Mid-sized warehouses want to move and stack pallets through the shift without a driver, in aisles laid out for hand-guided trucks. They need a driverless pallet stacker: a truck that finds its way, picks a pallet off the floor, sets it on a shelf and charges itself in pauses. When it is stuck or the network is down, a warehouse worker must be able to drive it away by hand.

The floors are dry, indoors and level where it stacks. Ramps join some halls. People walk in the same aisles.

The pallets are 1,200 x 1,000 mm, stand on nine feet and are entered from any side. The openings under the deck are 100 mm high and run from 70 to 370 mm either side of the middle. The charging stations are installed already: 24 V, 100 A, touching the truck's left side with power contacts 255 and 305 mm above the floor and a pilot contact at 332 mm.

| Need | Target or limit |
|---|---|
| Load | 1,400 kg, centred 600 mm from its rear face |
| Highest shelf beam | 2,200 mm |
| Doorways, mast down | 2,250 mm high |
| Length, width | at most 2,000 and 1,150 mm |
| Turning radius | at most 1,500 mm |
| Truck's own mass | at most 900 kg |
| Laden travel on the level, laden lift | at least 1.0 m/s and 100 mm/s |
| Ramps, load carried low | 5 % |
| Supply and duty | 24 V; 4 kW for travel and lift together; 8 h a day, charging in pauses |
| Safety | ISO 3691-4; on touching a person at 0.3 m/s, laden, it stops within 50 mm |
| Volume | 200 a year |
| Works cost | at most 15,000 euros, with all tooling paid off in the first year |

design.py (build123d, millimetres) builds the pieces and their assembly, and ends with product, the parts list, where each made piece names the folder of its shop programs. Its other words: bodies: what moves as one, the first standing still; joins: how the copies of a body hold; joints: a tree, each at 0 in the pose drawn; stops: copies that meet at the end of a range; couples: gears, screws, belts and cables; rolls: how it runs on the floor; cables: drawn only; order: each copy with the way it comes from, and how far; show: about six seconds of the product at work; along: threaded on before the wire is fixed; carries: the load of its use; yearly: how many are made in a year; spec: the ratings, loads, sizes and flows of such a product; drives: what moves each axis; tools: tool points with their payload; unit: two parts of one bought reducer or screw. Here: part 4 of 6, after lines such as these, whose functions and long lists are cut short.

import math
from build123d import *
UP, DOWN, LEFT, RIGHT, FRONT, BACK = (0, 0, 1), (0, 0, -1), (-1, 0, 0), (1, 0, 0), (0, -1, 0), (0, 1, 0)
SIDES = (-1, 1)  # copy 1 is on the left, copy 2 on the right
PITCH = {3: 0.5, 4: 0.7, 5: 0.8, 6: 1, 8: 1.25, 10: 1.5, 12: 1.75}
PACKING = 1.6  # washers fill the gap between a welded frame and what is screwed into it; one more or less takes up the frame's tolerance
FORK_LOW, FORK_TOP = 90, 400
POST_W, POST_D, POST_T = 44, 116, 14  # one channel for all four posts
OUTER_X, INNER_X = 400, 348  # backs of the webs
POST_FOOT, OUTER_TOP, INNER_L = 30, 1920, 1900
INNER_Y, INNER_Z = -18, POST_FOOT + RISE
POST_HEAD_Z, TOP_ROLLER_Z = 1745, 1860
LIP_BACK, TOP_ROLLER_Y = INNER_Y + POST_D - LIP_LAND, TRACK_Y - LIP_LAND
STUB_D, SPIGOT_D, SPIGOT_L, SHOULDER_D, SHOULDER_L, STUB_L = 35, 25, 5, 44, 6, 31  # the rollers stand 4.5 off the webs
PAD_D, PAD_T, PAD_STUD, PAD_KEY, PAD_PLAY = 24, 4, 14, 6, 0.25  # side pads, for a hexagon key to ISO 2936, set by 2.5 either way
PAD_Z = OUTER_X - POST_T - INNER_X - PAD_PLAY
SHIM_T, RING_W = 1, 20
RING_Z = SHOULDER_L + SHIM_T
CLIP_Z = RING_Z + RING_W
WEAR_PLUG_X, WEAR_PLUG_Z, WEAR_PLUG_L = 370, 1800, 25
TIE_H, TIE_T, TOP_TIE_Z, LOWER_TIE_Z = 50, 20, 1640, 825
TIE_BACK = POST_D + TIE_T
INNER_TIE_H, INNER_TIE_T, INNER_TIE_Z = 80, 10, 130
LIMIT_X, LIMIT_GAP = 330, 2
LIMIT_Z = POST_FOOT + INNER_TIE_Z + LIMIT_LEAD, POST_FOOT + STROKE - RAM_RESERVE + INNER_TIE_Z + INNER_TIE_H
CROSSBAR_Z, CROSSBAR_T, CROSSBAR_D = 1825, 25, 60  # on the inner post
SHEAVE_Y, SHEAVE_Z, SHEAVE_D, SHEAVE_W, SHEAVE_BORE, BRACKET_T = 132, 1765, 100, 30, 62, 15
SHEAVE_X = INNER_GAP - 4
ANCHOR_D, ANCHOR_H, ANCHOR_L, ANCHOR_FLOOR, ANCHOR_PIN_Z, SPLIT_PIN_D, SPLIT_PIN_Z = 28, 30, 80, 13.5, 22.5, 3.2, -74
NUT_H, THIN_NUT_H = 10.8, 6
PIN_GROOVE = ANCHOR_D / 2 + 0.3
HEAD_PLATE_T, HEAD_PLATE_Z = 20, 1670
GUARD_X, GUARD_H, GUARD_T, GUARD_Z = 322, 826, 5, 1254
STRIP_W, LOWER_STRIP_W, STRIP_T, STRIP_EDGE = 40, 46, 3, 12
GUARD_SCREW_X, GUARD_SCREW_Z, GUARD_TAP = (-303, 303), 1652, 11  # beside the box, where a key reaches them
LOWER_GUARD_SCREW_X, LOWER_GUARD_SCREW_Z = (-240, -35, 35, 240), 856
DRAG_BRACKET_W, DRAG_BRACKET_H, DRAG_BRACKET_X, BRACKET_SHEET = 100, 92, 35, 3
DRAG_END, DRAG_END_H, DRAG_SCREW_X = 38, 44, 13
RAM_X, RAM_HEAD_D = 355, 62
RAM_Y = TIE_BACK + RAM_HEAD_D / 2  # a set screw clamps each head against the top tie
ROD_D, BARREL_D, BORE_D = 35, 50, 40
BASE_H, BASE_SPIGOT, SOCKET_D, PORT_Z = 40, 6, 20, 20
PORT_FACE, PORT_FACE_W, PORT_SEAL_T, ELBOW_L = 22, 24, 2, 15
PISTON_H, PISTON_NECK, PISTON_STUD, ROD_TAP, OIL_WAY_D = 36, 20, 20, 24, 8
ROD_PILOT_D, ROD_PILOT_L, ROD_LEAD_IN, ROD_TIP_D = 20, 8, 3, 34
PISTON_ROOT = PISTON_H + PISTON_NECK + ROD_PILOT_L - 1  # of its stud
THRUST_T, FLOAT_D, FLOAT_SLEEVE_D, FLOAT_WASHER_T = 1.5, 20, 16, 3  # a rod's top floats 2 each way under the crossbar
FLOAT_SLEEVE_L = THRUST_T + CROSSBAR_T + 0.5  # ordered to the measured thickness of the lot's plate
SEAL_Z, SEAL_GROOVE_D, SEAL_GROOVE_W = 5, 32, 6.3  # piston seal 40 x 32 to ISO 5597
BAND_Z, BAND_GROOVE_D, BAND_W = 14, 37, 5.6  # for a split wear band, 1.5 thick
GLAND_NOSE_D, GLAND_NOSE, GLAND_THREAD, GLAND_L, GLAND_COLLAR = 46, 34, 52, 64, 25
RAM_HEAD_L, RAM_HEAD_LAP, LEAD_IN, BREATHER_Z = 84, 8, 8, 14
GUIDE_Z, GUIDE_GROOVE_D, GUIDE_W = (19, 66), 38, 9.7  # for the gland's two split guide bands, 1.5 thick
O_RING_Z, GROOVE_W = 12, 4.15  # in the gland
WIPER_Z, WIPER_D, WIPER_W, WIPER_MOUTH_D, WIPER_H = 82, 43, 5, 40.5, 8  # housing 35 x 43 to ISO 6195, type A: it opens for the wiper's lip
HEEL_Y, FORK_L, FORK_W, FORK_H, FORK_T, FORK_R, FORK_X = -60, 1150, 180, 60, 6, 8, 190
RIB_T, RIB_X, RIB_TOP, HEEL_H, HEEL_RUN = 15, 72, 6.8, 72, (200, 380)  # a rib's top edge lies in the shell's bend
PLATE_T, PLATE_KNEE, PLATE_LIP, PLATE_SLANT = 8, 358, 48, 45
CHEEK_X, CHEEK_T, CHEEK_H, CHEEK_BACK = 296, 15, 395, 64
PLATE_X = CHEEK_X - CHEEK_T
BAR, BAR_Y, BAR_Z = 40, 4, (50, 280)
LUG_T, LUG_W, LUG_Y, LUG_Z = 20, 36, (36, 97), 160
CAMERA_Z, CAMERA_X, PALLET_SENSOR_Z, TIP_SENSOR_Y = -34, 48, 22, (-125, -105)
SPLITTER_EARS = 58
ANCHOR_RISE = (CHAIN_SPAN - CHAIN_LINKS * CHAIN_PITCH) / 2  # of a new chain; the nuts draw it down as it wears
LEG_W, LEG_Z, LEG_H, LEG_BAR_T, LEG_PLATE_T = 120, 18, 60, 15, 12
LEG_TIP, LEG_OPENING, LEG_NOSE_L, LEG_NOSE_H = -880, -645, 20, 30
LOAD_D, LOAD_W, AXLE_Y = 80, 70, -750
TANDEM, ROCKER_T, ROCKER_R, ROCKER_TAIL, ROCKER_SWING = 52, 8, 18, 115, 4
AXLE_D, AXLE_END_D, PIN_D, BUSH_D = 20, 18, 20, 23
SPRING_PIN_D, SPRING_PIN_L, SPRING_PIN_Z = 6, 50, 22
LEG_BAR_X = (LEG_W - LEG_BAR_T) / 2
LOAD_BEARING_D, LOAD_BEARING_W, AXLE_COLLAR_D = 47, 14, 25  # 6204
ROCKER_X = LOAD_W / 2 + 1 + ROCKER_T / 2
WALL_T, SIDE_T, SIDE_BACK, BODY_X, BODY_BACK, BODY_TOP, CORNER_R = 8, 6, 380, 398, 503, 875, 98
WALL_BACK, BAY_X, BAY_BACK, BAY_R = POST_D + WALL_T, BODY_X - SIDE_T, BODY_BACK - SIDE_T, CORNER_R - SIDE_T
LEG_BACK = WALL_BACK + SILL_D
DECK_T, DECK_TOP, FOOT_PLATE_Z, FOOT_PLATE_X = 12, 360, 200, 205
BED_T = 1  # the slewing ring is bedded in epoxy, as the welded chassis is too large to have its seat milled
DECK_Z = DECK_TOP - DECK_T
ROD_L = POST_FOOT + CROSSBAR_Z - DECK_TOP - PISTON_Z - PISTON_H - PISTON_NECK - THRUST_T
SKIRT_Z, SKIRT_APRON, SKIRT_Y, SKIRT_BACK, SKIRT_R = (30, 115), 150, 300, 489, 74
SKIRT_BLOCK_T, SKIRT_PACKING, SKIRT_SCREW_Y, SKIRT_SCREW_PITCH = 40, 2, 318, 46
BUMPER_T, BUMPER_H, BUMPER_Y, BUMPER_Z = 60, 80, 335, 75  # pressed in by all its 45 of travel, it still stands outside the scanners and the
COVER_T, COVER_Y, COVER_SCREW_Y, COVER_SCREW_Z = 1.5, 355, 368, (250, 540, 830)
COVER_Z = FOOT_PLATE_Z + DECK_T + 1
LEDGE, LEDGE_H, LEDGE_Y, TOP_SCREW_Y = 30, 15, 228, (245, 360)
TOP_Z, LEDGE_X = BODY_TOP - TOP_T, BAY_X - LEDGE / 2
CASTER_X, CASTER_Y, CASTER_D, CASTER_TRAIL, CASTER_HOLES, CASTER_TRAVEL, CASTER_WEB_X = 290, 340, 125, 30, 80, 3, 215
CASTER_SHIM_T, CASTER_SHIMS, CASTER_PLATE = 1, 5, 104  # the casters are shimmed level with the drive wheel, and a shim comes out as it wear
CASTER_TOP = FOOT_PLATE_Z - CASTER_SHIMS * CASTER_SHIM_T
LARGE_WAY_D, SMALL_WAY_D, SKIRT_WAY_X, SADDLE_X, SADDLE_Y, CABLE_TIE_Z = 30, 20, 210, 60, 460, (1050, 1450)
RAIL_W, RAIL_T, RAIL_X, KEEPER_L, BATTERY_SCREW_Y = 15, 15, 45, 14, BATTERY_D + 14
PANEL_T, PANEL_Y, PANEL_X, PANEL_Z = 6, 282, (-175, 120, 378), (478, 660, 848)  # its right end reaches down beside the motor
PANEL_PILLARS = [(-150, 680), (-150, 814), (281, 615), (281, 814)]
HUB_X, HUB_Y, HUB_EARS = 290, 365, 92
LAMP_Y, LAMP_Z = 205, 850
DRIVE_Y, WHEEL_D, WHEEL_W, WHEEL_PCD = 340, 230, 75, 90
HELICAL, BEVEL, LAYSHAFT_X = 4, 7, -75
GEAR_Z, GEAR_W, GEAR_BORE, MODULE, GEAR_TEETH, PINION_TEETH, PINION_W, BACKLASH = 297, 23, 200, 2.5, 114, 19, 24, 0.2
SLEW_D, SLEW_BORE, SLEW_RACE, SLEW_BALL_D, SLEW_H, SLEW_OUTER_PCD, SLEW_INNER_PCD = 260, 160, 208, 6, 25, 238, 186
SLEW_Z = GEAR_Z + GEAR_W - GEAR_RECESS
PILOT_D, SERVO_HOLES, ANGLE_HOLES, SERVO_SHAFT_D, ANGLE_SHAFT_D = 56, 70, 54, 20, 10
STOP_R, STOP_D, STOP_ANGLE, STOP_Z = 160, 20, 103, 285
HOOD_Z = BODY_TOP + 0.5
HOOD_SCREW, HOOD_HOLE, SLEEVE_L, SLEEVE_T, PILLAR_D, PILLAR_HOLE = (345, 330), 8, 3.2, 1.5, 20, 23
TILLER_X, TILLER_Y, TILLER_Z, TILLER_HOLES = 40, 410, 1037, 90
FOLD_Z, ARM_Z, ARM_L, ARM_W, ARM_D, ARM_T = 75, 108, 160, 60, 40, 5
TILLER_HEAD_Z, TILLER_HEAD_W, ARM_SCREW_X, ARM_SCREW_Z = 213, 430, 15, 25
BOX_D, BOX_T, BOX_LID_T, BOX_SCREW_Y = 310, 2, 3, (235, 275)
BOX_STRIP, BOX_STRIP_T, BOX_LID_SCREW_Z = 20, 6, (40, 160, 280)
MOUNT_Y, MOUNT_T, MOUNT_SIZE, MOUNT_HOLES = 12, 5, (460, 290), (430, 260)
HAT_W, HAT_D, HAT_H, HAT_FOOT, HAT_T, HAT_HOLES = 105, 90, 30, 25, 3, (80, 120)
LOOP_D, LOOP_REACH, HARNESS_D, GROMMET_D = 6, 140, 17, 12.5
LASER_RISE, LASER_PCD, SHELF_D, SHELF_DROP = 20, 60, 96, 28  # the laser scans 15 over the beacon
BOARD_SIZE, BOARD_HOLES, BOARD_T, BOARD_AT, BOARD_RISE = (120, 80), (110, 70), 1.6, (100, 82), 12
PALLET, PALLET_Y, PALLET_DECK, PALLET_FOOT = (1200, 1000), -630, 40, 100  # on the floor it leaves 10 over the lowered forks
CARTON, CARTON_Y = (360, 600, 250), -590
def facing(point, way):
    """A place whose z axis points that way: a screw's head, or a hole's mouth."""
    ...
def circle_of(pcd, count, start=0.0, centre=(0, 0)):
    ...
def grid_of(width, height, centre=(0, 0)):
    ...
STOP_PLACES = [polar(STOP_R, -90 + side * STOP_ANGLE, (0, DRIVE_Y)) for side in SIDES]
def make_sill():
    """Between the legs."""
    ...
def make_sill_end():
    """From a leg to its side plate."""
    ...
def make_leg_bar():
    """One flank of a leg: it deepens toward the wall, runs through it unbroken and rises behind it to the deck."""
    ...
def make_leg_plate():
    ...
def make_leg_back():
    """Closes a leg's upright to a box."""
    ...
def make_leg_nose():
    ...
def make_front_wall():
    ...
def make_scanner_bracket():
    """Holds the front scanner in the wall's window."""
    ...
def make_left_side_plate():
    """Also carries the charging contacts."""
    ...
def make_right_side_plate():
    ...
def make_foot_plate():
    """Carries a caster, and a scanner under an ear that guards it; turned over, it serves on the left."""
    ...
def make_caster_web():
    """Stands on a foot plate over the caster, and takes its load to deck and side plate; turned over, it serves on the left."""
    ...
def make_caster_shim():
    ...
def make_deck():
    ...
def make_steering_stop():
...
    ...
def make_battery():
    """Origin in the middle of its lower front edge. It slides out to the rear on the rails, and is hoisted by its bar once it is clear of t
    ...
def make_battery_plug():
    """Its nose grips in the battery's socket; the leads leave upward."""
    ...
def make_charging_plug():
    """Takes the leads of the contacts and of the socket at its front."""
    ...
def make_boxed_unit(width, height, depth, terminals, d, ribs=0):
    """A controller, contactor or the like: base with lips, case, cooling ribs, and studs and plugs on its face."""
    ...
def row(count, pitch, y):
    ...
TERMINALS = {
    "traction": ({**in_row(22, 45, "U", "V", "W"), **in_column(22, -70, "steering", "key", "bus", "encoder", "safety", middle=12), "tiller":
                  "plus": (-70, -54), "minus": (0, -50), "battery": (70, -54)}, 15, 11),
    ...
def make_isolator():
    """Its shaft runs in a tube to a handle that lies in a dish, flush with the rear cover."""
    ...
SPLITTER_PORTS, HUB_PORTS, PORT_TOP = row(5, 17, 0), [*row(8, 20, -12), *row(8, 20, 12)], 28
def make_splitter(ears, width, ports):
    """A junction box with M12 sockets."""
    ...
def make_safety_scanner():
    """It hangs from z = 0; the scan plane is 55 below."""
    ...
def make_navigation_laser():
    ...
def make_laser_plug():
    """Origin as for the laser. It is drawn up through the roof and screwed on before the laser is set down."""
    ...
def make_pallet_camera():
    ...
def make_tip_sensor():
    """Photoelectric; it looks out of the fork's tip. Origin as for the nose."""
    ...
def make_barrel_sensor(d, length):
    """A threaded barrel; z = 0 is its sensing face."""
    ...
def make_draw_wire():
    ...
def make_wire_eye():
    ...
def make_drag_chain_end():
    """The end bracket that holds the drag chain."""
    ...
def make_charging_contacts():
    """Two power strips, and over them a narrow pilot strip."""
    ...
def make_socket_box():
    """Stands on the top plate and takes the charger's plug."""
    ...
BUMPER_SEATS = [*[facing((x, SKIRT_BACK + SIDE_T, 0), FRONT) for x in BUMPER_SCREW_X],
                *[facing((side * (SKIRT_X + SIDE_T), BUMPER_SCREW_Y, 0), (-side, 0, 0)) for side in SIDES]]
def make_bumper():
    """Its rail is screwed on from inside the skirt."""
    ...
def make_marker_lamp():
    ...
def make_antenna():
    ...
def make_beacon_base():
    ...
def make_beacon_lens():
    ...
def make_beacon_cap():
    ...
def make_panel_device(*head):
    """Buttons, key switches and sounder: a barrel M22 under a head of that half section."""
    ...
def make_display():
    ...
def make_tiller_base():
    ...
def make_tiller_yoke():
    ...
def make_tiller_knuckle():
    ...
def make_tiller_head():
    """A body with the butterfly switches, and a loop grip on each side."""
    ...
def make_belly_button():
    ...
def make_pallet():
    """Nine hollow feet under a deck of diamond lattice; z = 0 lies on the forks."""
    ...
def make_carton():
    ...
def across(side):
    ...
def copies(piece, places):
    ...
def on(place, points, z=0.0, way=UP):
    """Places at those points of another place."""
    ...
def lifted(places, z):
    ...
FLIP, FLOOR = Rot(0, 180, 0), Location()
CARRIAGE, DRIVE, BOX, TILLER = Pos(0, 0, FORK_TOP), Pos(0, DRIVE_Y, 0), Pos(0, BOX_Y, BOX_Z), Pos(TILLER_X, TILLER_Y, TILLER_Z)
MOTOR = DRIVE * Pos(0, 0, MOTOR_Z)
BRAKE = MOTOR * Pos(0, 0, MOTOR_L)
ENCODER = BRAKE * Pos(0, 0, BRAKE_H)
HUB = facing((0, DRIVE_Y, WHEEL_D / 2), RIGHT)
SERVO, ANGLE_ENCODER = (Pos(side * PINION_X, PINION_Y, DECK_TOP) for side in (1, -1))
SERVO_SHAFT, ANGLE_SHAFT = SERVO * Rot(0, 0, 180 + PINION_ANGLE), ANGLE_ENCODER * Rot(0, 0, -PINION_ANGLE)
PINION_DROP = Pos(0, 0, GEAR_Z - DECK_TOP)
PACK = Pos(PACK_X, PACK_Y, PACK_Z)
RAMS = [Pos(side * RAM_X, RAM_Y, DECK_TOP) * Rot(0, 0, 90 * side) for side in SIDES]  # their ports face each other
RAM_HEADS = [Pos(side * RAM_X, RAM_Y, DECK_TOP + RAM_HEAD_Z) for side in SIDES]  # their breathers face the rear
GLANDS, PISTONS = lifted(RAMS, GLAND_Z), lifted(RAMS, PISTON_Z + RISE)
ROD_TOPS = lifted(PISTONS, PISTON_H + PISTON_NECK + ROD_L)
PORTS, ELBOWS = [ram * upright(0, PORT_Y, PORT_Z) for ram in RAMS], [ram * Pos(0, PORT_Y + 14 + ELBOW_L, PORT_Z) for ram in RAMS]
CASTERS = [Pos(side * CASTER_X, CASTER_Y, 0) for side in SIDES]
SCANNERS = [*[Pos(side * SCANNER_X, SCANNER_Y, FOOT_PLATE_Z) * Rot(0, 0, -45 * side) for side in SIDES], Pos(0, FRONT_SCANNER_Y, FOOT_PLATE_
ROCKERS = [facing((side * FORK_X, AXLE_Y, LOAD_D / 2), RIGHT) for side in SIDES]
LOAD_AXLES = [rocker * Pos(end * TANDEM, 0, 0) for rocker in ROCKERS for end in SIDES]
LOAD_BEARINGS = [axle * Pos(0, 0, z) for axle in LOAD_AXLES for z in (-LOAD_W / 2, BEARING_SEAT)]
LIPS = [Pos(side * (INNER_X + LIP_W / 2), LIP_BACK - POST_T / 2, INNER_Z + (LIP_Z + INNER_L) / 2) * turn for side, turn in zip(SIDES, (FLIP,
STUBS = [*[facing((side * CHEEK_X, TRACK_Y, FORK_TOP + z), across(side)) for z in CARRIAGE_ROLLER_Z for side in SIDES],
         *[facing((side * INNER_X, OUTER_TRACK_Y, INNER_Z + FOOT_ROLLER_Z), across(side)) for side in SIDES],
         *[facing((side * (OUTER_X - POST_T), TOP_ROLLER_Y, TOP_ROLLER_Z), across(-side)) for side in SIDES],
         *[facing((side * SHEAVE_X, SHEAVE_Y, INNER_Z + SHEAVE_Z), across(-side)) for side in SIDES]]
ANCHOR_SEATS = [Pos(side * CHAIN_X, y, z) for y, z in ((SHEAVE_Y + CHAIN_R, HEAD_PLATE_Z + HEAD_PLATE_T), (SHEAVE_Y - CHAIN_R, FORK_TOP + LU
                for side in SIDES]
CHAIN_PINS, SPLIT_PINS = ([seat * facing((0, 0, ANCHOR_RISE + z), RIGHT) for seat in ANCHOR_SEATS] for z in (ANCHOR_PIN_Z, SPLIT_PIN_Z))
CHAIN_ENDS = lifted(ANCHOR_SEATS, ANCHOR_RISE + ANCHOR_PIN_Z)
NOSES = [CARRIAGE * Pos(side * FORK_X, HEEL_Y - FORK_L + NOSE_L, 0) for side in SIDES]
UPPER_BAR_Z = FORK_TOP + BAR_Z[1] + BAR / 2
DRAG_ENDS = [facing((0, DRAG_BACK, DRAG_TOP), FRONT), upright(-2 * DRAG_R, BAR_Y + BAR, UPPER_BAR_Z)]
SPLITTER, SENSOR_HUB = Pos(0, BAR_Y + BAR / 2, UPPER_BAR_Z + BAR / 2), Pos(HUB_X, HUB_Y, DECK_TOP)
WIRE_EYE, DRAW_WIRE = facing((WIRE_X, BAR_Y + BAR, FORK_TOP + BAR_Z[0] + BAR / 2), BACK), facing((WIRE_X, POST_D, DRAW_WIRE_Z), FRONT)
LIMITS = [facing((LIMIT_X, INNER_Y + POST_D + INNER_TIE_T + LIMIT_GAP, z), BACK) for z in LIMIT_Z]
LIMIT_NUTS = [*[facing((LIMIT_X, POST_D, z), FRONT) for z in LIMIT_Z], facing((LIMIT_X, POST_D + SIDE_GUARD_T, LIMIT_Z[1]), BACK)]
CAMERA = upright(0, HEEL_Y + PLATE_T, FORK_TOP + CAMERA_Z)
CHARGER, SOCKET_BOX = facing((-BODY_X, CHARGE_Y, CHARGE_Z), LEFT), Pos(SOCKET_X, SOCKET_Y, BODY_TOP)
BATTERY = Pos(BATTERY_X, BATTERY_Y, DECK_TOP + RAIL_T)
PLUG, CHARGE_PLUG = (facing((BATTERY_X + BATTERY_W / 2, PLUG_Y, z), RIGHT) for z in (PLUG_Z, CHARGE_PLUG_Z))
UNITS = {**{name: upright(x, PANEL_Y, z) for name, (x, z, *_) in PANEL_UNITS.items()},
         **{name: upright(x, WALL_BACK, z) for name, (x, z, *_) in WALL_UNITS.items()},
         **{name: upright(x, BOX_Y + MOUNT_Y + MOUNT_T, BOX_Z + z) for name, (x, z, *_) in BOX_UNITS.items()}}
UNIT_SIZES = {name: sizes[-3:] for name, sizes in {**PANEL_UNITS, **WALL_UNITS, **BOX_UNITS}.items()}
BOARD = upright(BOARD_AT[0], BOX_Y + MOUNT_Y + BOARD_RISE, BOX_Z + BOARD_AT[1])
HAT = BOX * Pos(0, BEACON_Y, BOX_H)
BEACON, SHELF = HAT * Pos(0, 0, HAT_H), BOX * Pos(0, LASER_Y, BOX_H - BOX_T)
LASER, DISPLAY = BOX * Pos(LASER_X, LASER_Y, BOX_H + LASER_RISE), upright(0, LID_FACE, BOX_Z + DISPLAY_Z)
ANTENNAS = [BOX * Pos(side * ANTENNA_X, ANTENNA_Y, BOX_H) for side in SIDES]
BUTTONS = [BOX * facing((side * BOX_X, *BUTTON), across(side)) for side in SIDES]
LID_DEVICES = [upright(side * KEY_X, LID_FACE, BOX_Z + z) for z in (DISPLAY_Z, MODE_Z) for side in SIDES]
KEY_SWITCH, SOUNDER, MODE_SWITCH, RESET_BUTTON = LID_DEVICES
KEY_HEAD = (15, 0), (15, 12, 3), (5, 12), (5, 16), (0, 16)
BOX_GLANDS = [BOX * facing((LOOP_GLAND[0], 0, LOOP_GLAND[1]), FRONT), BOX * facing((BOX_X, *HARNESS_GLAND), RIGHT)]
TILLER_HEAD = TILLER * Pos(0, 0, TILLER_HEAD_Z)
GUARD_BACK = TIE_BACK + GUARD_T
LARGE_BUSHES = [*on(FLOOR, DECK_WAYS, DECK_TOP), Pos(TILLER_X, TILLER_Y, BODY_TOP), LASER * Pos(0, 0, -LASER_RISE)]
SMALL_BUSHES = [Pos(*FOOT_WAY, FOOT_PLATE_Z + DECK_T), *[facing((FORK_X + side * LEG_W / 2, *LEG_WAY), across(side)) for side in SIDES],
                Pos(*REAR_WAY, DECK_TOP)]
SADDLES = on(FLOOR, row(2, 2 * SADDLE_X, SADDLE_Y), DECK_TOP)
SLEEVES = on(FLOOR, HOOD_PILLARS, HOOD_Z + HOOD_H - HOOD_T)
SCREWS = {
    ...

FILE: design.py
    "Hood screw": ("ISO7380", 6, 16, lifted(SLEEVES, SLEEVE_L + SLEEVE_T)),
    "Tiller base screw": ("ISO4762", 8, 20, on(FLOOR, TILLER_PILLARS, TILLER_Z + 8)),
    "Tiller arm screw": ("ISO7380", 6, 16, [TILLER * facing((side * ARM_SCREW_X, -ARM_D / 2, ARM_Z + ARM_SCREW_Z), FRONT) for side in SIDES]),
    "Tiller head screw": ("ISO7380", 5, 12, [TILLER * facing((side * ARM_SCREW_X, -ARM_D / 2 - 5, ARM_Z + ARM_L - ARM_SCREW_Z), FRONT) for side in SIDES]),
    "Cover screw": ("ISO7380", 6, 8, [facing((side * (BODY_X + COVER_T), COVER_SCREW_Y, z), across(side)) for side in SIDES for z in COVER_SCREW_Z]),
    "Bumper screw": ("ISO7380", 6, 16, [Pos(0, 0, BUMPER_Z) * seat for seat in lifted(BUMPER_SEATS, SIDE_T)]),
}


def screws(name):
    standard, d, length, places = SCREWS[name]
    make = {"ISO4762": make_cap_screw, "ISO7380": make_button_screw, "ISO10642": make_countersunk_screw, "ISO4017": make_bolt, "ISO4026": make_set_screw}[standard]
    return copies(make(d, length), places)


def behind(name, grip):
    """Where the nuts of those screws sit."""
    return [place * Pos(0, 0, -grip) * FLIP for place in SCREWS[name][3]]


# Lock nuts 1 and 2 are on the drag chain's bracket, 3 to 6 inside the box's lid, 7 and 8 on the scanner's bracket
LOCK_NUTS = [*behind("Drag chain screw", DRAG_END - 8 + BRACKET_SHEET)[:2], *behind("Display screw", 6 + BOX_LID_T),
             *behind("Scanner screw", 5 + BRACKET_SHEET)[4:]]


def boxed(name):
    return UNITS[name] * make_boxed_unit(*UNIT_SIZES[name], *TERMINALS[name])


if __name__ == "__main__":
    assembly = Compound(children=[
        Pos(0, WALL_BACK, LEG_Z) * make_sill(),  # Sill-1
        *copies(make_sill_end(), [Pos(side * (BAY_X + FORK_X + LEG_W / 2) / 2, WALL_BACK, LEG_Z) for side in SIDES]),  # Sill end
        *copies(make_leg_bar(), [Pos(side * FORK_X + flank * LEG_BAR_X, 0, 0) for side in SIDES for flank in SIDES]),  # Leg bar
        *copies(make_leg_plate(), [Pos(side * FORK_X, LEG_OPENING, z) for z in (LEG_Z, LEG_Z + LEG_H - LEG_PLATE_T) for side in SIDES]),  # Leg plate
        *copies(make_leg_nose(), [Pos(side * FORK_X, LEG_TIP + 4, LEG_Z + 13) for side in SIDES]),  # Leg nose
        *copies(make_leg_back(), [Pos(side * FORK_X, LEG_BACK, LEG_Z) for side in SIDES]),  # Leg back
        Pos(0, POST_D, 0) * make_front_wall(),  # Front wall-1
        Pos(-BAY_X - SIDE_T / 2, 0, 0) * make_left_side_plate(),  # Left side plate-1
        Pos(BAY_X + SIDE_T / 2, 0, 0) * make_right_side_plate(),  # Right side plate-1
        *copies(make_foot_plate(), [Pos(0, 0, FOOT_PLATE_Z + DECK_T / 2) * turn for turn in (FLIP, FLOOR)]),  # Foot plate
        *copies(make_caster_web(), [Pos(0, CASTER_Y, (FOOT_PLATE_Z + DECK_T + DECK_Z) / 2) * turn for turn in (FLIP, FLOOR)]),  # Caster web
        Pos(0, 0, DECK_Z) * make_deck(),  # Deck-1
        *copies(make_steering_stop(), on(FLOOR, STOP_PLACES, STOP_Z)),  # Steering stop
        *copies(make_battery_rail(), on(BATTERY, row(2, 2 * RAIL_X, 0), -RAIL_T)),  # Battery rail
        *copies(make_panel_pillar(), [facing((x, WALL_BACK, z), BACK) for x, z in PANEL_PILLARS]),  # Panel pillar
        *copies(make_ledge(), [Pos(side * LEDGE_X, LEDGE_Y, TOP_Z) for side in SIDES]),  # Ledge
        *copies(make_skirt_block(), [Pos(side * BODY_X, 0, BUMPER_Z) * turn for side, turn in zip(SIDES, (FLIP, FLOOR))]),  # Skirt block
        Pos(0, 0, SKIRT_Z[0]) * make_skirt(),  # Skirt-1
        *copies(make_ring(10.5, 20, SKIRT_PACKING), behind("Skirt screw", SIDE_T)),  # Skirt washer
        *copies(make_ring(8.4, 16, PACKING), behind("Box screw", BOX_T)),  # Packing washer
        *copies(make_outer_post(), [Pos(-OUTER_X, 0, POST_FOOT), Pos(OUTER_X, POST_D, POST_FOOT) * Rot(0, 0, 180)]),  # Outer post
        Pos(-OUTER_X, 0, POST_HEAD_Z) * make_left_post_head(),  # Left post head-1

        Pos(OUTER_X, 0, POST_HEAD_Z) * make_right_post_head(),  # Right post head-1
        Pos(0, POST_D, BODY_TOP) * make_left_side_guard(),  # Left side guard-1
        Pos(0, POST_D, BODY_TOP) * make_right_side_guard(),  # Right side guard-1
        Pos(0, POST_D, LOWER_TIE_Z) * make_lower_tie(),  # Lower tie-1
        Pos(0, POST_D, TOP_TIE_Z) * make_top_tie(),  # Top tie-1
        *copies(make_head_plate(), [Pos(0, 0, HEAD_PLATE_Z + HEAD_PLATE_T / 2) * turn for turn in (FLIP, FLOOR)]),  # Head plate

        *copies(make_rocker_plate(), [Pos(side * FORK_X + flank * ROCKER_X, AXLE_Y, LOAD_D / 2) for side in SIDES for flank in SIDES]),  # Rocker plate
        *copies(make_ring(PIN_D, BUSH_D, ROCKER_T), [rocker * Pos(0, 0, flank * ROCKER_X - ROCKER_T / 2) for rocker in ROCKERS for flank in SIDES]),  # Rocker bush
        *copies(make_rocker_pin(), [rocker * turn for rocker, turn in zip(ROCKERS, (FLIP, FLOOR))]),  # Rocker pin
        *copies(make_spring_pin(), on(FLOOR, row(2, 2 * (FORK_X + LEG_BAR_X), AXLE_Y), SPRING_PIN_Z)),  # Spring pin
        *copies(make_roller_axle(), LOAD_AXLES),  # Roller axle
        *copies(make_load_roller(), LOAD_AXLES),  # Load roller
        *copies(make_ring(AXLE_D, 28.6, LOAD_BEARING_W), LOAD_BEARINGS),  # Roller bearing inner ring
        *copies(make_ring(29.2, LOAD_BEARING_D, LOAD_BEARING_W), LOAD_BEARINGS),  # Roller bearing outer ring
        *copies(make_caster_mount(), CASTERS),  # Caster mount
        *copies(make_caster_shim(), [caster * Pos(0, 0, CASTER_TOP + k * CASTER_SHIM_T) for k in range(CASTER_SHIMS) for caster in CASTERS]),  # Caster shim
        *copies(make_caster_fork(), CASTERS),  # Caster fork
        *copies(make_caster_wheel(), [caster * facing((0, CASTER_TRAIL, CASTER_D / 2), RIGHT) for caster in CASTERS]),  # Caster wheel

        DRIVE * make_gearbox_housing(),  # Gearbox housing-1
        HUB * make_wheel_shaft(),  # Wheel shaft-1
        DRIVE * Pos(LAYSHAFT_X, 0, 0) * make_layshaft(),  # Layshaft-1
        DRIVE * make_input_pinion(),  # Input pinion-1
        HUB * Pos(0, 0, -48) * make_ring(35.05, 72, 18),  # Outer taper bearing-1
        HUB * Pos(0, 0, -120) * make_ring(25.05, 52, 15.95),  # Inner taper bearing-1
        HUB * Pos(0, 0, -27) * make_ring(40.05, 62, 8),  # Wheel shaft seal-1
        HUB * make_drive_wheel(),  # Drive wheel-1
        DRIVE * Pos(0, 0, GEAR_Z) * make_ring_gear(),  # Ring gear-1
        DRIVE * Pos(0, 0, SLEW_Z) * make_slewing_outer_ring(),  # Slewing outer ring-1
        DRIVE * Pos(0, 0, DECK_Z - BED_T - SLEW_H) * make_slewing_inner_ring(),  # Slewing inner ring-1
        DRIVE * Pos(0, 0, DECK_Z - BED_T) * make_slewing_ring_bed(),  # Slewing ring bed-1
        DRIVE * Pos(0, 0, DECK_TOP) * make_motor_carrier(),  # Motor carrier-1
        MOTOR * make_traction_stator(),  # Traction motor stator-1
        MOTOR * make_traction_rotor(),  # Traction motor rotor-1
        BRAKE * make_brake_body(),  # Traction brake-1
        BRAKE * make_brake_disc(),  # Brake disc-1
        ENCODER * make_encoder_case(),  # Traction encoder-1
        ENCODER * make_encoder_hub(),  # Traction encoder hub-1
        SERVO * make_servo_case(),  # Steering servo-1
        SERVO_SHAFT * make_pinion_shaft(SERVO_SHAFT_D, 8),  # Steering servo shaft-1
        SERVO_SHAFT * PINION_DROP * make_steering_pinion(),  # Steering pinion-1
        SERVO_SHAFT * PINION_DROP * Pos(0, 0, -2) * make_ring(8.4, 24, 2),  # Steering pinion washer-1
        ANGLE_ENCODER * make_angle_encoder_case(),  # Steering encoder-1
        ANGLE_SHAFT * make_pinion_shaft(ANGLE_SHAFT_D, 5),  # Steering encoder shaft-1
        ANGLE_SHAFT * PINION_DROP * make_sensor_pinion(),  # Sensor pinion-1
        ANGLE_SHAFT * PINION_DROP * Pos(0, 0, -1.2) * make_ring(5.3, 15, 1.2),  # Sensor pinion washer-1

        *copies(make_ram_base(), RAMS),  # Ram base
        *copies(make_ram_barrel(), lifted(RAMS, BASE_H)),  # Ram barrel
        *copies(make_ram_head(), RAM_HEADS),  # Ram head
        *copies(make_ram_gland(), GLANDS),  # Ram gland
        *copies(make_o_ring(41, 3), lifted(GLANDS, O_RING_Z + 2)),  # Gland O-ring
        *copies(make_split_band(ROD_D + 0.06, GUIDE_GROOVE_D, GUIDE_W - 0.2), [gland * Pos(0, 0, z + 0.1) for z in GUIDE_Z for gland in GLANDS]),  # Guide band
        *copies(make_rod_wiper(), lifted(GLANDS, WIPER_Z)),  # Rod wiper
        *copies(make_piston(), PISTONS),  # Piston
        *copies(make_lip_seal(SEAL_GROOVE_D, BORE_D, 5.7), lifted(PISTONS, SEAL_Z + SEAL_GROOVE_W - 5.7)),  # Piston seal
        *copies(make_split_band(BAND_GROOVE_D, BORE_D - 0.06, BAND_W - 0.2), lifted(PISTONS, BAND_Z + 0.1)),  # Wear band
        *copies(make_piston_rod(), lifted(PISTONS, PISTON_H + PISTON_NECK)),  # Piston rod
        *copies(make_ring(18, 32, THRUST_T), ROD_TOPS),  # Thrust washer
        *copies(make_ring(12.5, FLOAT_SLEEVE_D, FLOAT_SLEEVE_L), ROD_TOPS),  # Rod sleeve
        *copies(make_ring(13, 37, FLOAT_WASHER_T), lifted(ROD_TOPS, FLOAT_SLEEVE_L)),  # Rod washer
        *copies(make_breather(), [head * facing((0, RAM_HEAD_D / 2, BREATHER_Z), BACK) for head in RAM_HEADS]),  # Breather
        *copies(make_burst_valve(), PORTS),  # Burst valve
        *copies(make_ring(13.7, 20.6, PORT_SEAL_T), lifted(PORTS, -PORT_SEAL_T)),  # Port seal
        *copies(make_hose_elbow(), ELBOWS),  # Hose elbow
        PACK * make_valve_block(),  # Valve block-1
        PACK * make_lowering_valve(),  # Lowering valve-1
        PACK * make_gear_pump(),  # Gear pump-1
        PACK * make_oil_tank(),  # Oil tank-1
        PACK * Pos(0, 0, PACK_H / 2) * make_pump_motor(),  # Pump motor-1

        Pos(-INNER_X, INNER_Y, INNER_Z) * make_left_inner_post(),  # Left inner post-1
        Pos(INNER_X, INNER_Y, INNER_Z) * make_right_inner_post(),  # Right inner post-1
        *copies(make_mast_lip(), LIPS),  # Mast lip
        Pos(0, INNER_Y + POST_D, INNER_Z + INNER_TIE_Z) * make_inner_tie(),  # Inner tie-1
        Pos(0, 0, INNER_Z + CROSSBAR_Z) * make_crossbar(),  # Crossbar-1
        *copies(make_sheave_bracket(), [Pos(side * (SHEAVE_X + BRACKET_T / 2), SHEAVE_Y, INNER_Z + SHEAVE_Z) for side in SIDES]),  # Sheave bracket
        *copies(make_roller_stub(), STUBS),  # Roller stub
        *copies(make_ring(STUB_D + 0.2, 45, SHIM_T), lifted(STUBS, SHOULDER_L)),  # Shim
        *copies(make_circlip(), lifted(STUBS, CLIP_Z + 0.05)),  # Circlip
        *copies(make_raced_ring(STUB_D, 54, RING_W, 10), lifted(STUBS[:8], RING_Z)),  # Mast roller inner ring
        *copies(make_mast_roller(), lifted(STUBS[:8], RING_Z)),  # Mast roller
        *copies(make_side_pad(), [stub * Pos(0, 0, PAD_Z) * FLIP for stub in STUBS[:8]]),  # Side pad
        *copies(make_set_screw(12, WEAR_PLUG_L), [facing((side * WEAR_PLUG_X, LIP_BACK + WEAR_PLUG_L + 0.3, WEAR_PLUG_Z), BACK) for side in SIDES]),  # Wear plug
        *copies(make_raced_ring(STUB_D, 49, RING_W, 7), lifted(STUBS[8:], RING_Z)),  # Sheave bearing inner ring
        *copies(make_grooved_ring(49, SHEAVE_BORE, RING_W, 7), lifted(STUBS[8:], RING_Z)),  # Sheave bearing outer ring
        *copies(make_sheave(), lifted(STUBS[8:], RING_Z + RING_W / 2)),  # Sheave
        *copies(make_chain_anchor(), lifted(ANCHOR_SEATS, ANCHOR_RISE)),  # Chain anchor
        *copies(make_chain_pin(), CHAIN_PINS),  # Chain pin
        *copies(make_chain_end(), CHAIN_ENDS),  # Chain end
        *copies(make_e_clip(), lifted(CHAIN_PINS, PIN_GROOVE)),  # Chain pin clip
        *copies(make_nut(12, 18, THIN_NUT_H), [*ANCHOR_SEATS, *lifted(ANCHOR_SEATS, -LUG_T - NUT_H - THIN_NUT_H)]),  # Anchor lock nut
        *copies(make_nut(12, 18, NUT_H), lifted(ANCHOR_SEATS, -LUG_T - NUT_H)),  # Anchor nut
        *copies(make_split_pin(), SPLIT_PINS),  # Split pin

        CARRIAGE * make_carriage_plate(),  # Carriage plate-1
        *copies(make_carriage_cheek(), [Pos(side * (PLATE_X + CHEEK_T / 2), 0, FORK_TOP) for side in SIDES]),  # Carriage cheek
        Pos(0, BAR_Y, FORK_TOP + BAR_Z[0] + BAR / 2) * make_lower_carriage_bar(),  # Lower carriage bar-1
        Pos(0, BAR_Y, UPPER_BAR_Z) * make_upper_carriage_bar(),  # Upper carriage bar-1
        *copies(make_anchor_lug(), lifted(ANCHOR_SEATS[2:], -LUG_T)),  # Anchor lug
        *copies(make_fork_rib(), [Pos(side * FORK_X + flank * RIB_X, 0, FORK_TOP) for side in SIDES for flank in SIDES]),  # Fork rib
        *copies(make_heel_gusset(), [Pos(side * FORK_X + flank * RIB_X, HEEL_Y, FORK_TOP) for side in SIDES for flank in SIDES]),  # Heel gusset
        *copies(make_fork_shell(), [Pos(side * FORK_X, HEEL_Y, FORK_TOP) for side in SIDES]),  # Fork shell
        *copies(make_fork_nose(), NOSES),  # Fork nose
        *copies(make_tip_sensor(), NOSES),  # Fork tip sensor
        CAMERA * make_pallet_camera(),  # Pallet camera-1
        facing((0, HEEL_Y, FORK_TOP + PALLET_SENSOR_Z), BACK) * make_barrel_sensor(18, 40),  # Pallet sensor-1
        facing((0, HEEL_Y + PLATE_T, FORK_TOP + PALLET_SENSOR_Z), BACK) * make_nut(18, 24, 4),  # Sensor nut-1
        SPLITTER * make_splitter(SPLITTER_EARS, 34, SPLITTER_PORTS),  # Carriage splitter-1
        WIRE_EYE * make_wire_eye(),  # Wire eye-1
        DRAW_WIRE * make_draw_wire(),  # Draw-wire encoder-1
        *copies(make_drag_chain_end(), DRAG_ENDS),  # Drag chain end
        Pos(0, 0, TOP_TIE_Z + TIE_H) * make_drag_chain_bracket(),  # Drag chain bracket-1
        *copies(make_barrel_sensor(12, 24), LIMITS),  # Limit switch
        *copies(make_nut(12, 17, 4), LIMIT_NUTS),  # Limit switch nut
        Pos(0, TIE_BACK, GUARD_Z) * make_guard(),  # Guard-1
        Pos(0, GUARD_BACK, GUARD_SCREW_Z) * FLIP * make_guard_strip(),  # Guard strip-1
        Pos(0, GUARD_BACK, LOWER_GUARD_SCREW_Z) * make_lower_guard_strip(),  # Lower guard strip-1
        *copies(make_ring(6.4, 8, GUARD_T), [*behind("Guard screw", STRIP_T), *behind("Lower guard screw", STRIP_T)]),  # Guard spacer
        *copies(make_cable_bush(LARGE_WAY_D, DECK_T), LARGE_BUSHES),  # Large cable bush
        *copies(make_cable_bush(SMALL_WAY_D, LEG_BAR_T), SMALL_BUSHES),  # Small cable bush
        *copies(make_cable_saddle(), SADDLES),  # Cable saddle
        *copies(make_cable_tie(), [Pos(RAM_X, RAM_Y, z) for z in CABLE_TIE_Z]),  # Cable tie

        BATTERY * make_battery(),  # Battery-1
        PLUG * make_battery_plug(),  # Battery plug-1
        CHARGE_PLUG * make_charging_plug(),  # Charging plug-1
        Pos(0, PANEL_Y, 0) * make_electrical_panel(),  # Electrical panel-1
        boxed("traction"),  # Traction controller-1
        boxed("steering"),  # Steering driver-1
        boxed("contactor"),  # Main contactor-1
        boxed("charging"),  # Charging contactor-1
        boxed("fuse"),  # Main fuse-1
        boxed("branches"),  # Branch fuses-1
        boxed("module"),  # Safety module-1
        boxed("logic fuse"),  # Logic fuse-1
        boxed("tilt"),  # Tilt sensor-1
        UNITS["isolator"] * make_isolator(),  # Isolator-1
        SENSOR_HUB * make_splitter(HUB_EARS, 56, HUB_PORTS),  # Sensor hub-1
        *copies(make_safety_scanner(), SCANNERS),  # Safety scanner
        make_scanner_bracket(),  # Scanner bracket-1
        CHARGER * make_charging_contacts(),  # Charging contacts-1
        *copies(make_marker_lamp(), [facing((side * BODY_X, LAMP_Y, LAMP_Z), across(side)) for side in SIDES]),  # Marker lamp
        Pos(0, 0, BODY_TOP) * make_pump_lid(),  # Pump lid-1
        SOCKET_BOX * make_socket_box(),  # Charging socket-1
        Pos(0, 0, TOP_Z) * make_top_plate(),  # Top plate-1
        *copies(make_tiller_pillar(), on(FLOOR, TILLER_PILLARS, TOP_Z)),  # Tiller pillar
        *copies(make_hood_pillar(), on(FLOOR, HOOD_PILLARS, TOP_Z)),  # Hood pillar
        Pos(0, 0, HOOD_Z) * make_hood(),  # Hood-1
        *copies(make_hood_sleeve(), SLEEVES),  # Hood sleeve
        Pos(0, 0, COVER_Z) * make_rear_cover(),  # Rear cover-1
        Pos(0, 0, BUMPER_Z) * make_bumper(),  # Bumper-1
        TILLER * make_tiller_base(),  # Tiller base-1
        TILLER * make_tiller_yoke(),  # Tiller yoke-1
        TILLER * make_tiller_knuckle(),  # Tiller knuckle-1
        TILLER * Pos(0, 0, ARM_Z) * make_tiller_arm(),  # Tiller arm-1
        TILLER_HEAD * make_tiller_head(),  # Tiller head-1
        TILLER_HEAD * make_belly_button(),  # Belly button-1

        BOX * make_box_shell(),  # Box shell-1
        BOX * make_box_front(),  # Box front-1
        *copies(make_box_strip(), [BOX * Pos(side * (BOX_IN - BOX_STRIP / 2), BOX_D - BOX_LID_T, 0) for side in SIDES]),  # Box strip
        BOX * Pos(0, BOX_D, 0) * make_box_lid(),  # Box lid-1
        *copies(make_ring(5, 7.1, MOUNT_Y), [BOX * facing((x, 0, z), BACK) for x, z in MOUNT_POSTS]),  # Plate standoff
        BOX * Pos(0, MOUNT_Y, 0) * make_mounting_plate(),  # Mounting plate-1
        *copies(make_ring(3, 4.2, BOARD_RISE), on(BOARD, grid_of(*BOARD_HOLES), -BOARD_RISE)),  # Board standoff
        BOARD * make_driver_board(),  # Driver board-1
        boxed("computer"),  # Navigation computer-1
        boxed("safety"),  # Safety controller-1
        boxed("radio"),  # Radio client-1
        boxed("converter"),  # Logic converter-1
        boxed("terminals"),  # Terminal block-1
        HAT * make_beacon_stand(),  # Beacon stand-1
        BEACON * make_beacon_base(),  # Beacon base-1
        BEACON * make_beacon_lens(),  # Beacon lens-1
        BEACON * make_beacon_cap(),  # Beacon cap-1
        *copies(make_antenna(), ANTENNAS),  # Antenna
        *copies(make_nut(12, 18, 6), lifted(ANTENNAS, -BOX_T - 6)),  # Antenna nut
        *copies(make_panel_device((15, 0), (15, 10), (10, 10), (10, 17), (20, 17), (20, 30, 8), (0, 30)), BUTTONS),  # Stop button
        KEY_SWITCH * make_panel_device(*KEY_HEAD),  # Key switch-1
        MODE_SWITCH * make_panel_device(*KEY_HEAD),  # Mode switch-1
        RESET_BUTTON * make_panel_device((15, 0), (15, 12, 2), (11, 12), (11, 10), (0, 10)),  # Reset button-1
        SOUNDER * make_panel_device((15, 0), (15, 14, 3), (9, 14), (9, 12), (0, 12)),  # Sounder-1
        *copies(make_nut(22, 27, 6), [*lifted(BUTTONS, -BOX_T - 6), *lifted(LID_DEVICES, -BOX_LID_T - 6)]),  # Panel nut
        BOX_GLANDS[0] * make_gland(16, LOOP_D),  # Loop gland-1
        BOX_GLANDS[1] * make_gland(25, HARNESS_D),  # Harness gland-1
        BOX_GLANDS[0] * Pos(0, 0, -BOX_T - 5) * make_nut(16, 22, 5),  # Loop gland nut-1
        BOX_GLANDS[1] * Pos(0, 0, -BOX_T - 5) * make_nut(25, 30, 5),  # Harness gland nut-1
        HAT * Pos(0, 0, -BOX_T / 2) * make_grommet(),  # Grommet-1
        DISPLAY * make_display(),  # Display-1
        SHELF * make_laser_shelf(),  # Laser shelf-1
        *copies(make_ring(5.3, 12, LASER_RISE), on(LASER, LASER_SCREWS, -LASER_RISE)),  # Laser spacer
        LASER * make_navigation_laser(),  # Navigation laser-1
        LASER * make_laser_plug(),  # Laser plug-1

        Pos(0, PALLET_Y, FORK_TOP) * make_pallet(),  # Pallet-1
        Pos(0, CARTON_Y, FORK_TOP + PALLET_DECK) * make_carton(),  # Carton-1

        *copies(make_lock_nut(5), LOCK_NUTS),  # Lock nut
        *copies(make_lock_nut(4), behind("Beacon stand screw", HAT_T + BOX_T)),  # Beacon stand nut
        *screws("Caster screw"),  # Caster screw
        *screws("Scanner screw"),  # Scanner screw
        *screws("Scanner bracket screw"),  # Scanner bracket screw
        *screws("Skirt screw"),  # Skirt screw
        *screws("Wheel bolt"),  # Wheel bolt
        *screws("Ring gear screw"),  # Ring gear screw
        *screws("Slewing ring screw"),  # Slewing ring screw
        *screws("Motor screw"),  # Motor screw
        *screws("Brake screw"),  # Brake screw
        *screws("Encoder screw"),  # Encoder screw
        *screws("Servo screw"),  # Servo screw
        *screws("Angle encoder screw"),  # Angle encoder screw
        *screws("Steering pinion screw"),  # Steering pinion screw
        *screws("Sensor pinion screw"),  # Sensor pinion screw
        *screws("Pump motor screw"),  # Pump motor screw
        *screws("Pump screw"),  # Pump screw
        *screws("Tank screw"),  # Tank screw
        *screws("Ram clamp screw"),  # Ram clamp screw
        *screws("Rod screw"),  # Rod screw
        *screws("End stop screw"),  # End stop screw
        *screws("Top roller bolt"),  # Top roller bolt
        *screws("Lifting point bolt"),  # Lifting point bolt
        *screws("Tip sensor screw"),  # Tip sensor screw
        *screws("Camera screw"),  # Camera screw
        *screws("Splitter screw"),  # Splitter screw
        *screws("Drag chain screw"),  # Drag chain screw
        *screws("Drag bracket screw"),  # Drag bracket screw
        *screws("Draw-wire screw"),  # Draw-wire screw
        *screws("Battery screw"),  # Battery screw
        *screws("Power pack screw"),  # Power pack screw
        *screws("Contact screw"),  # Contact screw
        *screws("Saddle screw"),  # Saddle screw
        *screws("Panel unit screw"),  # Panel unit screw
        *screws("Charging contactor screw"),  # Charging contactor screw
        *screws("Panel screw"),  # Panel screw
        *screws("Guard screw"),  # Guard screw
        *screws("Lower guard screw"),  # Lower guard screw
        *screws("Box unit screw"),  # Box unit screw
        *screws("Board screw"),  # Board screw
        *screws("Mounting plate screw"),  # Mounting plate screw
        *screws("Box screw"),  # Box screw
        *screws("Beacon screw"),  # Beacon screw
        *screws("Beacon stand screw"),  # Beacon stand screw
        *screws("Display screw"),  # Display screw
        *screws("Laser screw"),  # Laser screw

        *screws("Box lid screw"),  # Box lid screw
        *screws("Socket box screw"),  # Socket box screw
        *screws("Pump lid screw"),  # Pump lid screw
        *screws("Top plate screw"),  # Top plate screw
        *screws("Hood screw"),  # Hood screw
        *screws("Tiller base screw"),  # Tiller base screw
        *screws("Tiller arm screw"),  # Tiller arm screw
        *screws("Tiller head screw"),  # Tiller head screw
        *screws("Cover screw"),  # Cover screw
        *screws("Bumper screw"),  # Bumper screw
    ])


# ---------------------------------------------------------------- the product
ORANGE, DARK, BLACK, RED = "#e8962a paint", "#2b2927 paint", "black plastic", "red rubber"
S235, S355, DC01 = "mild steel S235", "structural steel S355", "steel DC01"


def made(material, finish, *names, **more):
    return {name: {"folder": name.lower().replace(" ", "_"), "material": material, "finish": finish, **more} for name in names}


def bought(what, finish, grams, material="steel", **more):
    return {"bought": what, "finish": finish, "grams": grams, "material": material, **more}


def thread(d, start, end, male=False, pitch=None):
    return {"male": male, "d": d, "pitch": pitch or PITCH[d], "from": list(start), "to": list(end)}


def threads(d, points, start, end):
    """Tapped holes along z."""
    return [thread(d, (*point, start), (*point, end)) for point in points]


def stud(d, pitch, start, end):
    return [thread(d, (0, 0, start), (0, 0, end), True, pitch)]


def named(name, *numbers):
    return [f"{name}-{number}" for number in numbers or range(1, len(SCREWS[name][3]) + 1)]


def spot(place, point=(0, 0, 0)):
    return list((place * Pos(*point)).position)


def heading(place, way=UP):
    return [round(b - a, 6) for a, b in zip(spot(place), spot(place, way))]


def put(names, way=None, travel=0, **more):
    return {"put": [names] if isinstance(names, str) else names, **({"from": list(way), "travel": travel} if way else {}), **more}


def drive_in(name, *numbers):
    """The steps that drive those screws in, one step for each direction."""
    _, _, length, places = SCREWS[name]
    by_way = {}
    for copy in named(name, *numbers):
        by_way.setdefault(tuple(heading(places[int(copy.rpartition("-")[2]) - 1])), []).append(copy)
    return [put(names, way, length + 2) for way, names in by_way.items()]


def group(name, *steps):
    return {"group": name, "steps": list(steps)}


def joined(kind, piece, *others):
    return [[piece, other, kind] for other in others]


def hinge(name, base, place, **more):
    return {"name": name, "type": "hinge", "on": base, "moves": name, "at": spot(place), "axis": heading(place), **more}


GEARBOX = "drive gearbox 28:1, helical and spiral bevel, for a 230 wheel"
TRACTION = "induction motor 24 V 1.5 kW 3000 rpm"
SERVO_UNIT = "servo motor 24 V 400 W 3000 rpm with encoder and planetary reducer 50:1"
# The casters are the rear corners of the truck's base: each stands on its lower stop up to 0.3 kN. A dip under the drive wheel or a leaning load presses it in,
# by 3 at most and with 0.6 kN, onto a hard stop; so the drive wheel keeps its grip for the stop on a touch, and 4.8 kN or more on the empty truck
CASTER = "sprung support caster 125 x 45, 800 kg, swivelling: preload 0.3 kN, 100 N/mm, hard stop after 3 mm"
SLEWING = "sealed four-point slewing bearing 160 x 260 x 30"
MAST_ROLLER = "mast guide roller bearing 35 x 87.5 x 26"
TILLER_FOOT = "tiller foot with steering angle sensor, friction brake, return spring and two-channel position switch"
TILLER_GRIP = "tiller head with throttle, lift buttons and belly switch, CAN"
TRACTION_ENCODER = "hollow-shaft safety encoder, sine and cosine, 1024 lines"
STEERING_ENCODER = "absolute multi-turn safety encoder, CANopen Safety"
BEACON_UNIT = "LED beacon 24 V 3 W with brass inserts"
# Screws on what turns, rolls or is jolted
LOCKED = ("Caster screw", "Wheel bolt", "Ring gear screw", "Slewing ring screw", "Motor screw", "Brake screw", "Encoder screw", "Servo screw",
          "Angle encoder screw", "Steering pinion screw", "Sensor pinion screw", "Ram clamp screw", "Rod screw", "End stop screw", "Top roller bolt",
          "Power pack screw", "Battery screw", "Box screw", "Skirt screw", "Bumper screw", "Laser screw")

pieces = {
    **made(S355, DARK, "Sill", "Sill end", "Leg bar", "Leg plate", "Leg back", "Leg nose", "Caster web", "Skirt block", "Skirt"),
    **made(S235, DARK, "Foot plate", "Top plate", "Tiller pillar", "Hood pillar", "Pump lid", "Guard strip", "Lower guard strip", "Tiller arm", "Beacon stand",
           "Scanner bracket"),
    **made(S355, ORANGE, "Front wall", threads=[thread(12, (LIMIT_X, 0, LIMIT_Z[0]), (LIMIT_X, WALL_T, LIMIT_Z[0]), pitch=1)]),
    **made(S355, ORANGE, "Left side plate", "Right side plate", "Deck", "Steering stop", "Outer post", "Left post head", "Right post head",
           "Lower tie", "Top tie", "Head plate", "Left inner post", "Right inner post", "Inner tie", "Crossbar", "Sheave bracket", "Carriage cheek",
           "Lower carriage bar", "Upper carriage bar", "Anchor lug", "Fork rib", "Heel gusset"),
    **made(S235, ORANGE, "Carriage plate", threads=[thread(18, (0, HEEL_Y, PALLET_SENSOR_Z), (0, HEEL_Y + PLATE_T, PALLET_SENSOR_Z), pitch=1)]),
    **made(S235, ORANGE, "Left side guard", "Right side guard", "Battery rail", "Ledge", "Fork shell", "Fork nose", "Drag chain bracket", "Box strip", "Panel pillar",
           "Laser shelf"),
    **made(DC01, ORANGE, "Rear cover", "Box shell", "Box front", "Box lid"),
    **made(S355, "#3a3733 paint", "Mast lip"),
    **made(S355, "steel", "Roller stub"),
    **made("phosphor bronze", "bronze", "Side pad", threads=stud(12, 1.75, PAD_T + 3.15, PAD_T + PAD_STUD)),
    **made(S355, DARK, "Ram base", "Ram barrel"),
    **made(S355, DARK, "Ram head", threads=[thread(GLAND_THREAD, (0, 0, RAM_HEAD_L), (0, 0, RAM_HEAD_L - GLAND_L + GLAND_NOSE + 2), pitch=1.5)]),
    **made("ductile iron", "blackened steel", "Ram gland", threads=stud(GLAND_THREAD, 1.5, GLAND_NOSE, GLAND_L - 4)),
    **made("hardened shaft steel", "chrome", "Piston rod",
           threads=[thread(12, (0, 0, ROD_PILOT_L + 3), (0, 0, ROD_PILOT_L + ROD_TAP)), thread(12, (0, 0, ROD_L), (0, 0, ROD_L - ROD_TAP))]),
    **made("ductile iron", "steel", "Piston", threads=stud(12, 1.75, PISTON_ROOT + GROOVE_W, PISTON_ROOT + PISTON_STUD)),
    **made(S355, "zinc steel", "Rocker plate"),
    **made("ductile iron", "blackened steel", "Motor carrier"),
    **made("alloy steel 42CrMo4", "blackened steel", "Roller axle", "Rocker pin", "Sheave", "Ring gear", "Steering pinion"),
    **made("alloy steel 42CrMo4", "blackened steel", "Chain anchor", threads=stud(12, 1.75, -ANCHOR_L, -4)),
    **made("acetal (POM)", "white plastic", "Sensor pinion"),
    **made(S235, "zinc steel", "Electrical panel", "Mounting plate"),
    **made(DC01, "zinc steel", "Caster shim"),
    **made("PC", "clear", "Guard"),
    **made("ABS", "#2e3138 plastic", "Hood"),
    **made("FR4", "green", "Driver board"),

    **{name: {"bought": f"{standard} M{d}x{length}"} for name, (standard, d, length, _) in SCREWS.items()},
    **{name: {"bought": "{} M{}x{} with thread lock".format(*SCREWS[name])} for name in LOCKED},
    "Anchor nut": {"bought": "ISO4032 M12"},
    "Anchor lock nut": {"bought": "ISO4035 M12"},
    "Antenna nut": {"bought": "ISO4035 M12"},
    "Packing washer": {"bought": "ISO7089 M8"},
    "Skirt washer": {"bought": "ISO7089 M10"},
    "Lock nut": {"bought": "ISO10511 M5"},
    "Beacon stand nut": {"bought": "ISO10511 M4"},
    "Chain pin clip": {"bought": "DIN6799 5"},
    "Chain pin": bought("hardened anchor pin for leaf chain BL534, 5.96 x 32", "blackened steel", 7, "alloy steel 42CrMo4"),
    "Chain end": bought("end links of a leaf chain BL534, 107 pitches, 49 kN", "blackened steel", 35, "alloy steel 42CrMo4"),
    "Split pin": bought("split pin ISO 1234 3.2 x 20", "zinc steel", 1, set=True),
    "Spring pin": bought("slotted spring pin ISO 8752 6 x 50", "blackened steel", 7, "spring steel"),
    "Plate standoff": {"bought": f"STANDOFF M5x{MOUNT_Y}"},
    "Board standoff": {"bought": f"STANDOFF M3x{BOARD_RISE}"},
    "Roller bearing inner ring": {"bought": "BEARING 6204"},
    "Roller bearing outer ring": {"bought": "BEARING 6204"},
    "Gland O-ring": {"bought": "ORING 41x3", "material": "rubber NBR"},
    "Piston seal": bought("piston lip seal 40 x 32 x 5.7, polyurethane 93 Shore A, 400 bar", "black rubber", 4, "rubber PU"),
    "Wear band": bought("split guide ring 37 x 40 x 5.4", "#6b5236 plastic", 2, "PTFE", flexible=True),
    "Guide band": bought("split guide ring 35 x 38 x 9.5", "#6b5236 plastic", 4, "PTFE", flexible=True),
    "Thrust washer": bought("PTFE-lined thrust washer 18 x 32 x 1.5", "steel", 6),
    "Rod sleeve": bought("spacer 12.5 x 16 x 27", "zinc steel", 16),
    "Rod washer": bought("large washer ISO 7093 M12", "zinc steel", 22),
    "Laser spacer": bought("spacer 5.3 x 12 x 20", "aluminium", 5, "aluminium"),
    "Breather": bought("sintered breather M5", "brass", 3, "brass", threads=stud(5, 0.8, 0, -6)),
    "Rod wiper": bought("rod wiper 35 x 43 x 5 / 8 for a housing to ISO 6195, type A", "black rubber", 3, "rubber NBR"),
    "Rocker bush": bought("wrapped plain bush 20 x 23 x 8", "bronze", 6, "bronze"),
    "Shim": bought("shim ring DIN 988 35 x 45 x 1", "steel", 5),
    "Circlip": bought("circlip DIN 471 35 x 1.5", "blackened steel", 4, "spring steel", flexible=True),
    "Hood sleeve": bought("flanged sleeve M6, 7.6 x 3.2, flange 18", "zinc steel", 3),
    "Grommet": bought("cable grommet for a 12.5 hole", "black rubber", 1, "rubber EPDM"),
    "Large cable bush": bought("push-in cable bush for a 30 hole", "black rubber", 4, "rubber EPDM"),
    "Small cable bush": bought("push-in cable bush for a 20 hole", "black rubber", 3, "rubber EPDM"),
    "Cable saddle": bought("screw-down cable saddle for 22 x 8", BLACK, 4, "PA6"),
    "Cable tie": bought("cable tie 8 x 300", BLACK, 3, "PA6", flexible=True),
    "Guard spacer": bought("spacer 6.4 x 8 x 5", "zinc steel", 1),
    "Port seal": bought("bonded seal G1/4, steel with an NBR lip", "zinc steel", 2),
    "Limit switch nut": bought("lock nut M12 x 1", "chrome", 4, "brass", threads=[thread(12, (0, 0, 0), (0, 0, 4), pitch=1)]),
    "Steering pinion washer": bought("large washer ISO 7093 M8", "zinc steel", 6),
    "Sensor pinion washer": bought("large washer ISO 7093 M5", "zinc steel", 1.5),
    "Wear plug": bought("brass set screw M12 x 25, thread lock", "brass", 20, "brass", threads=stud(12, 1.75, 0, -WEAR_PLUG_L)),
    "Sensor nut": bought("lock nut M18 x 1", "chrome", 7, "brass", threads=[thread(18, (0, 0, 0), (0, 0, 4), pitch=1)]),
    "Panel nut": bought("panel nut M22 x 1.5", BLACK, 2, "PA6", threads=[thread(22, (0, 0, 0), (0, 0, 6), pitch=1.5)]),
    "Loop gland nut": bought("lock nut M16 x 1.5", BLACK, 1, "PA6", threads=[thread(16, (0, 0, 0), (0, 0, 5), pitch=1.5)]),
    "Harness gland nut": bought("lock nut M25 x 1.5", BLACK, 2, "PA6", threads=[thread(25, (0, 0, 0), (0, 0, 5), pitch=1.5)]),
    "Harness gland": bought("cable gland M25 x 1.5", BLACK, 16, "PA6", threads=stud(25, 1.5, 0, -10)),
    "Loop gland": bought("cable gland M16 x 1.5", BLACK, 7, "PA6", threads=stud(16, 1.5, 0, -10)),
    "Mast roller inner ring": bought(MAST_ROLLER, "steel", 220),
    "Mast roller": bought(MAST_ROLLER, "steel", 720),
    "Sheave bearing inner ring": bought("double-row ball bearing 3007-2RS 35 x 62 x 20", "steel", 130),
    "Sheave bearing outer ring": bought("double-row ball bearing 3007-2RS 35 x 62 x 20", "steel", 110),
    "Load roller": bought("load roller 80 x 70, polyurethane on a steel core", "#3a332e plastic", 1050),
    "Caster mount": bought(CASTER, "zinc steel", 1800),
    "Caster fork": bought(CASTER, "zinc steel", 1000),
    "Caster wheel": bought(CASTER, "#7a2a1e plastic", 1500),

    "Gearbox housing": bought(GEARBOX, "dark grey paint", 17000, "cast iron", threads=threads(10, GEAR_SCREWS, GEAR_Z, STOP_Z)),
    "Wheel shaft": bought(GEARBOX, "steel", 3500, threads=threads(10, circle_of(WHEEL_PCD, 5), 0, -16)),
    "Layshaft": bought(GEARBOX, "steel", 2000),
    "Input pinion": bought(GEARBOX, "steel", 400),
    "Outer taper bearing": bought(GEARBOX, "steel", 330),
    "Inner taper bearing": bought(GEARBOX, "steel", 160),
    "Wheel shaft seal": bought(GEARBOX, "black rubber", 20, "rubber NBR"),
    "Drive wheel": bought("drive wheel 230 x 75, polyurethane 92 Shore A on an iron rim", "#7a2a1e plastic", 7000, "cast iron"),
    "Slewing outer ring": bought(SLEWING, "steel", 3100),
    "Slewing inner ring": bought(SLEWING, "steel", 2900, threads=threads(10, circle_of(SLEW_INNER_PCD, 8, 22.5), SLEW_H, 0)),
    "Slewing ring bed": bought("steel-filled epoxy bedding compound, 120 MPa", "grey plastic", 25, "epoxy resin"),
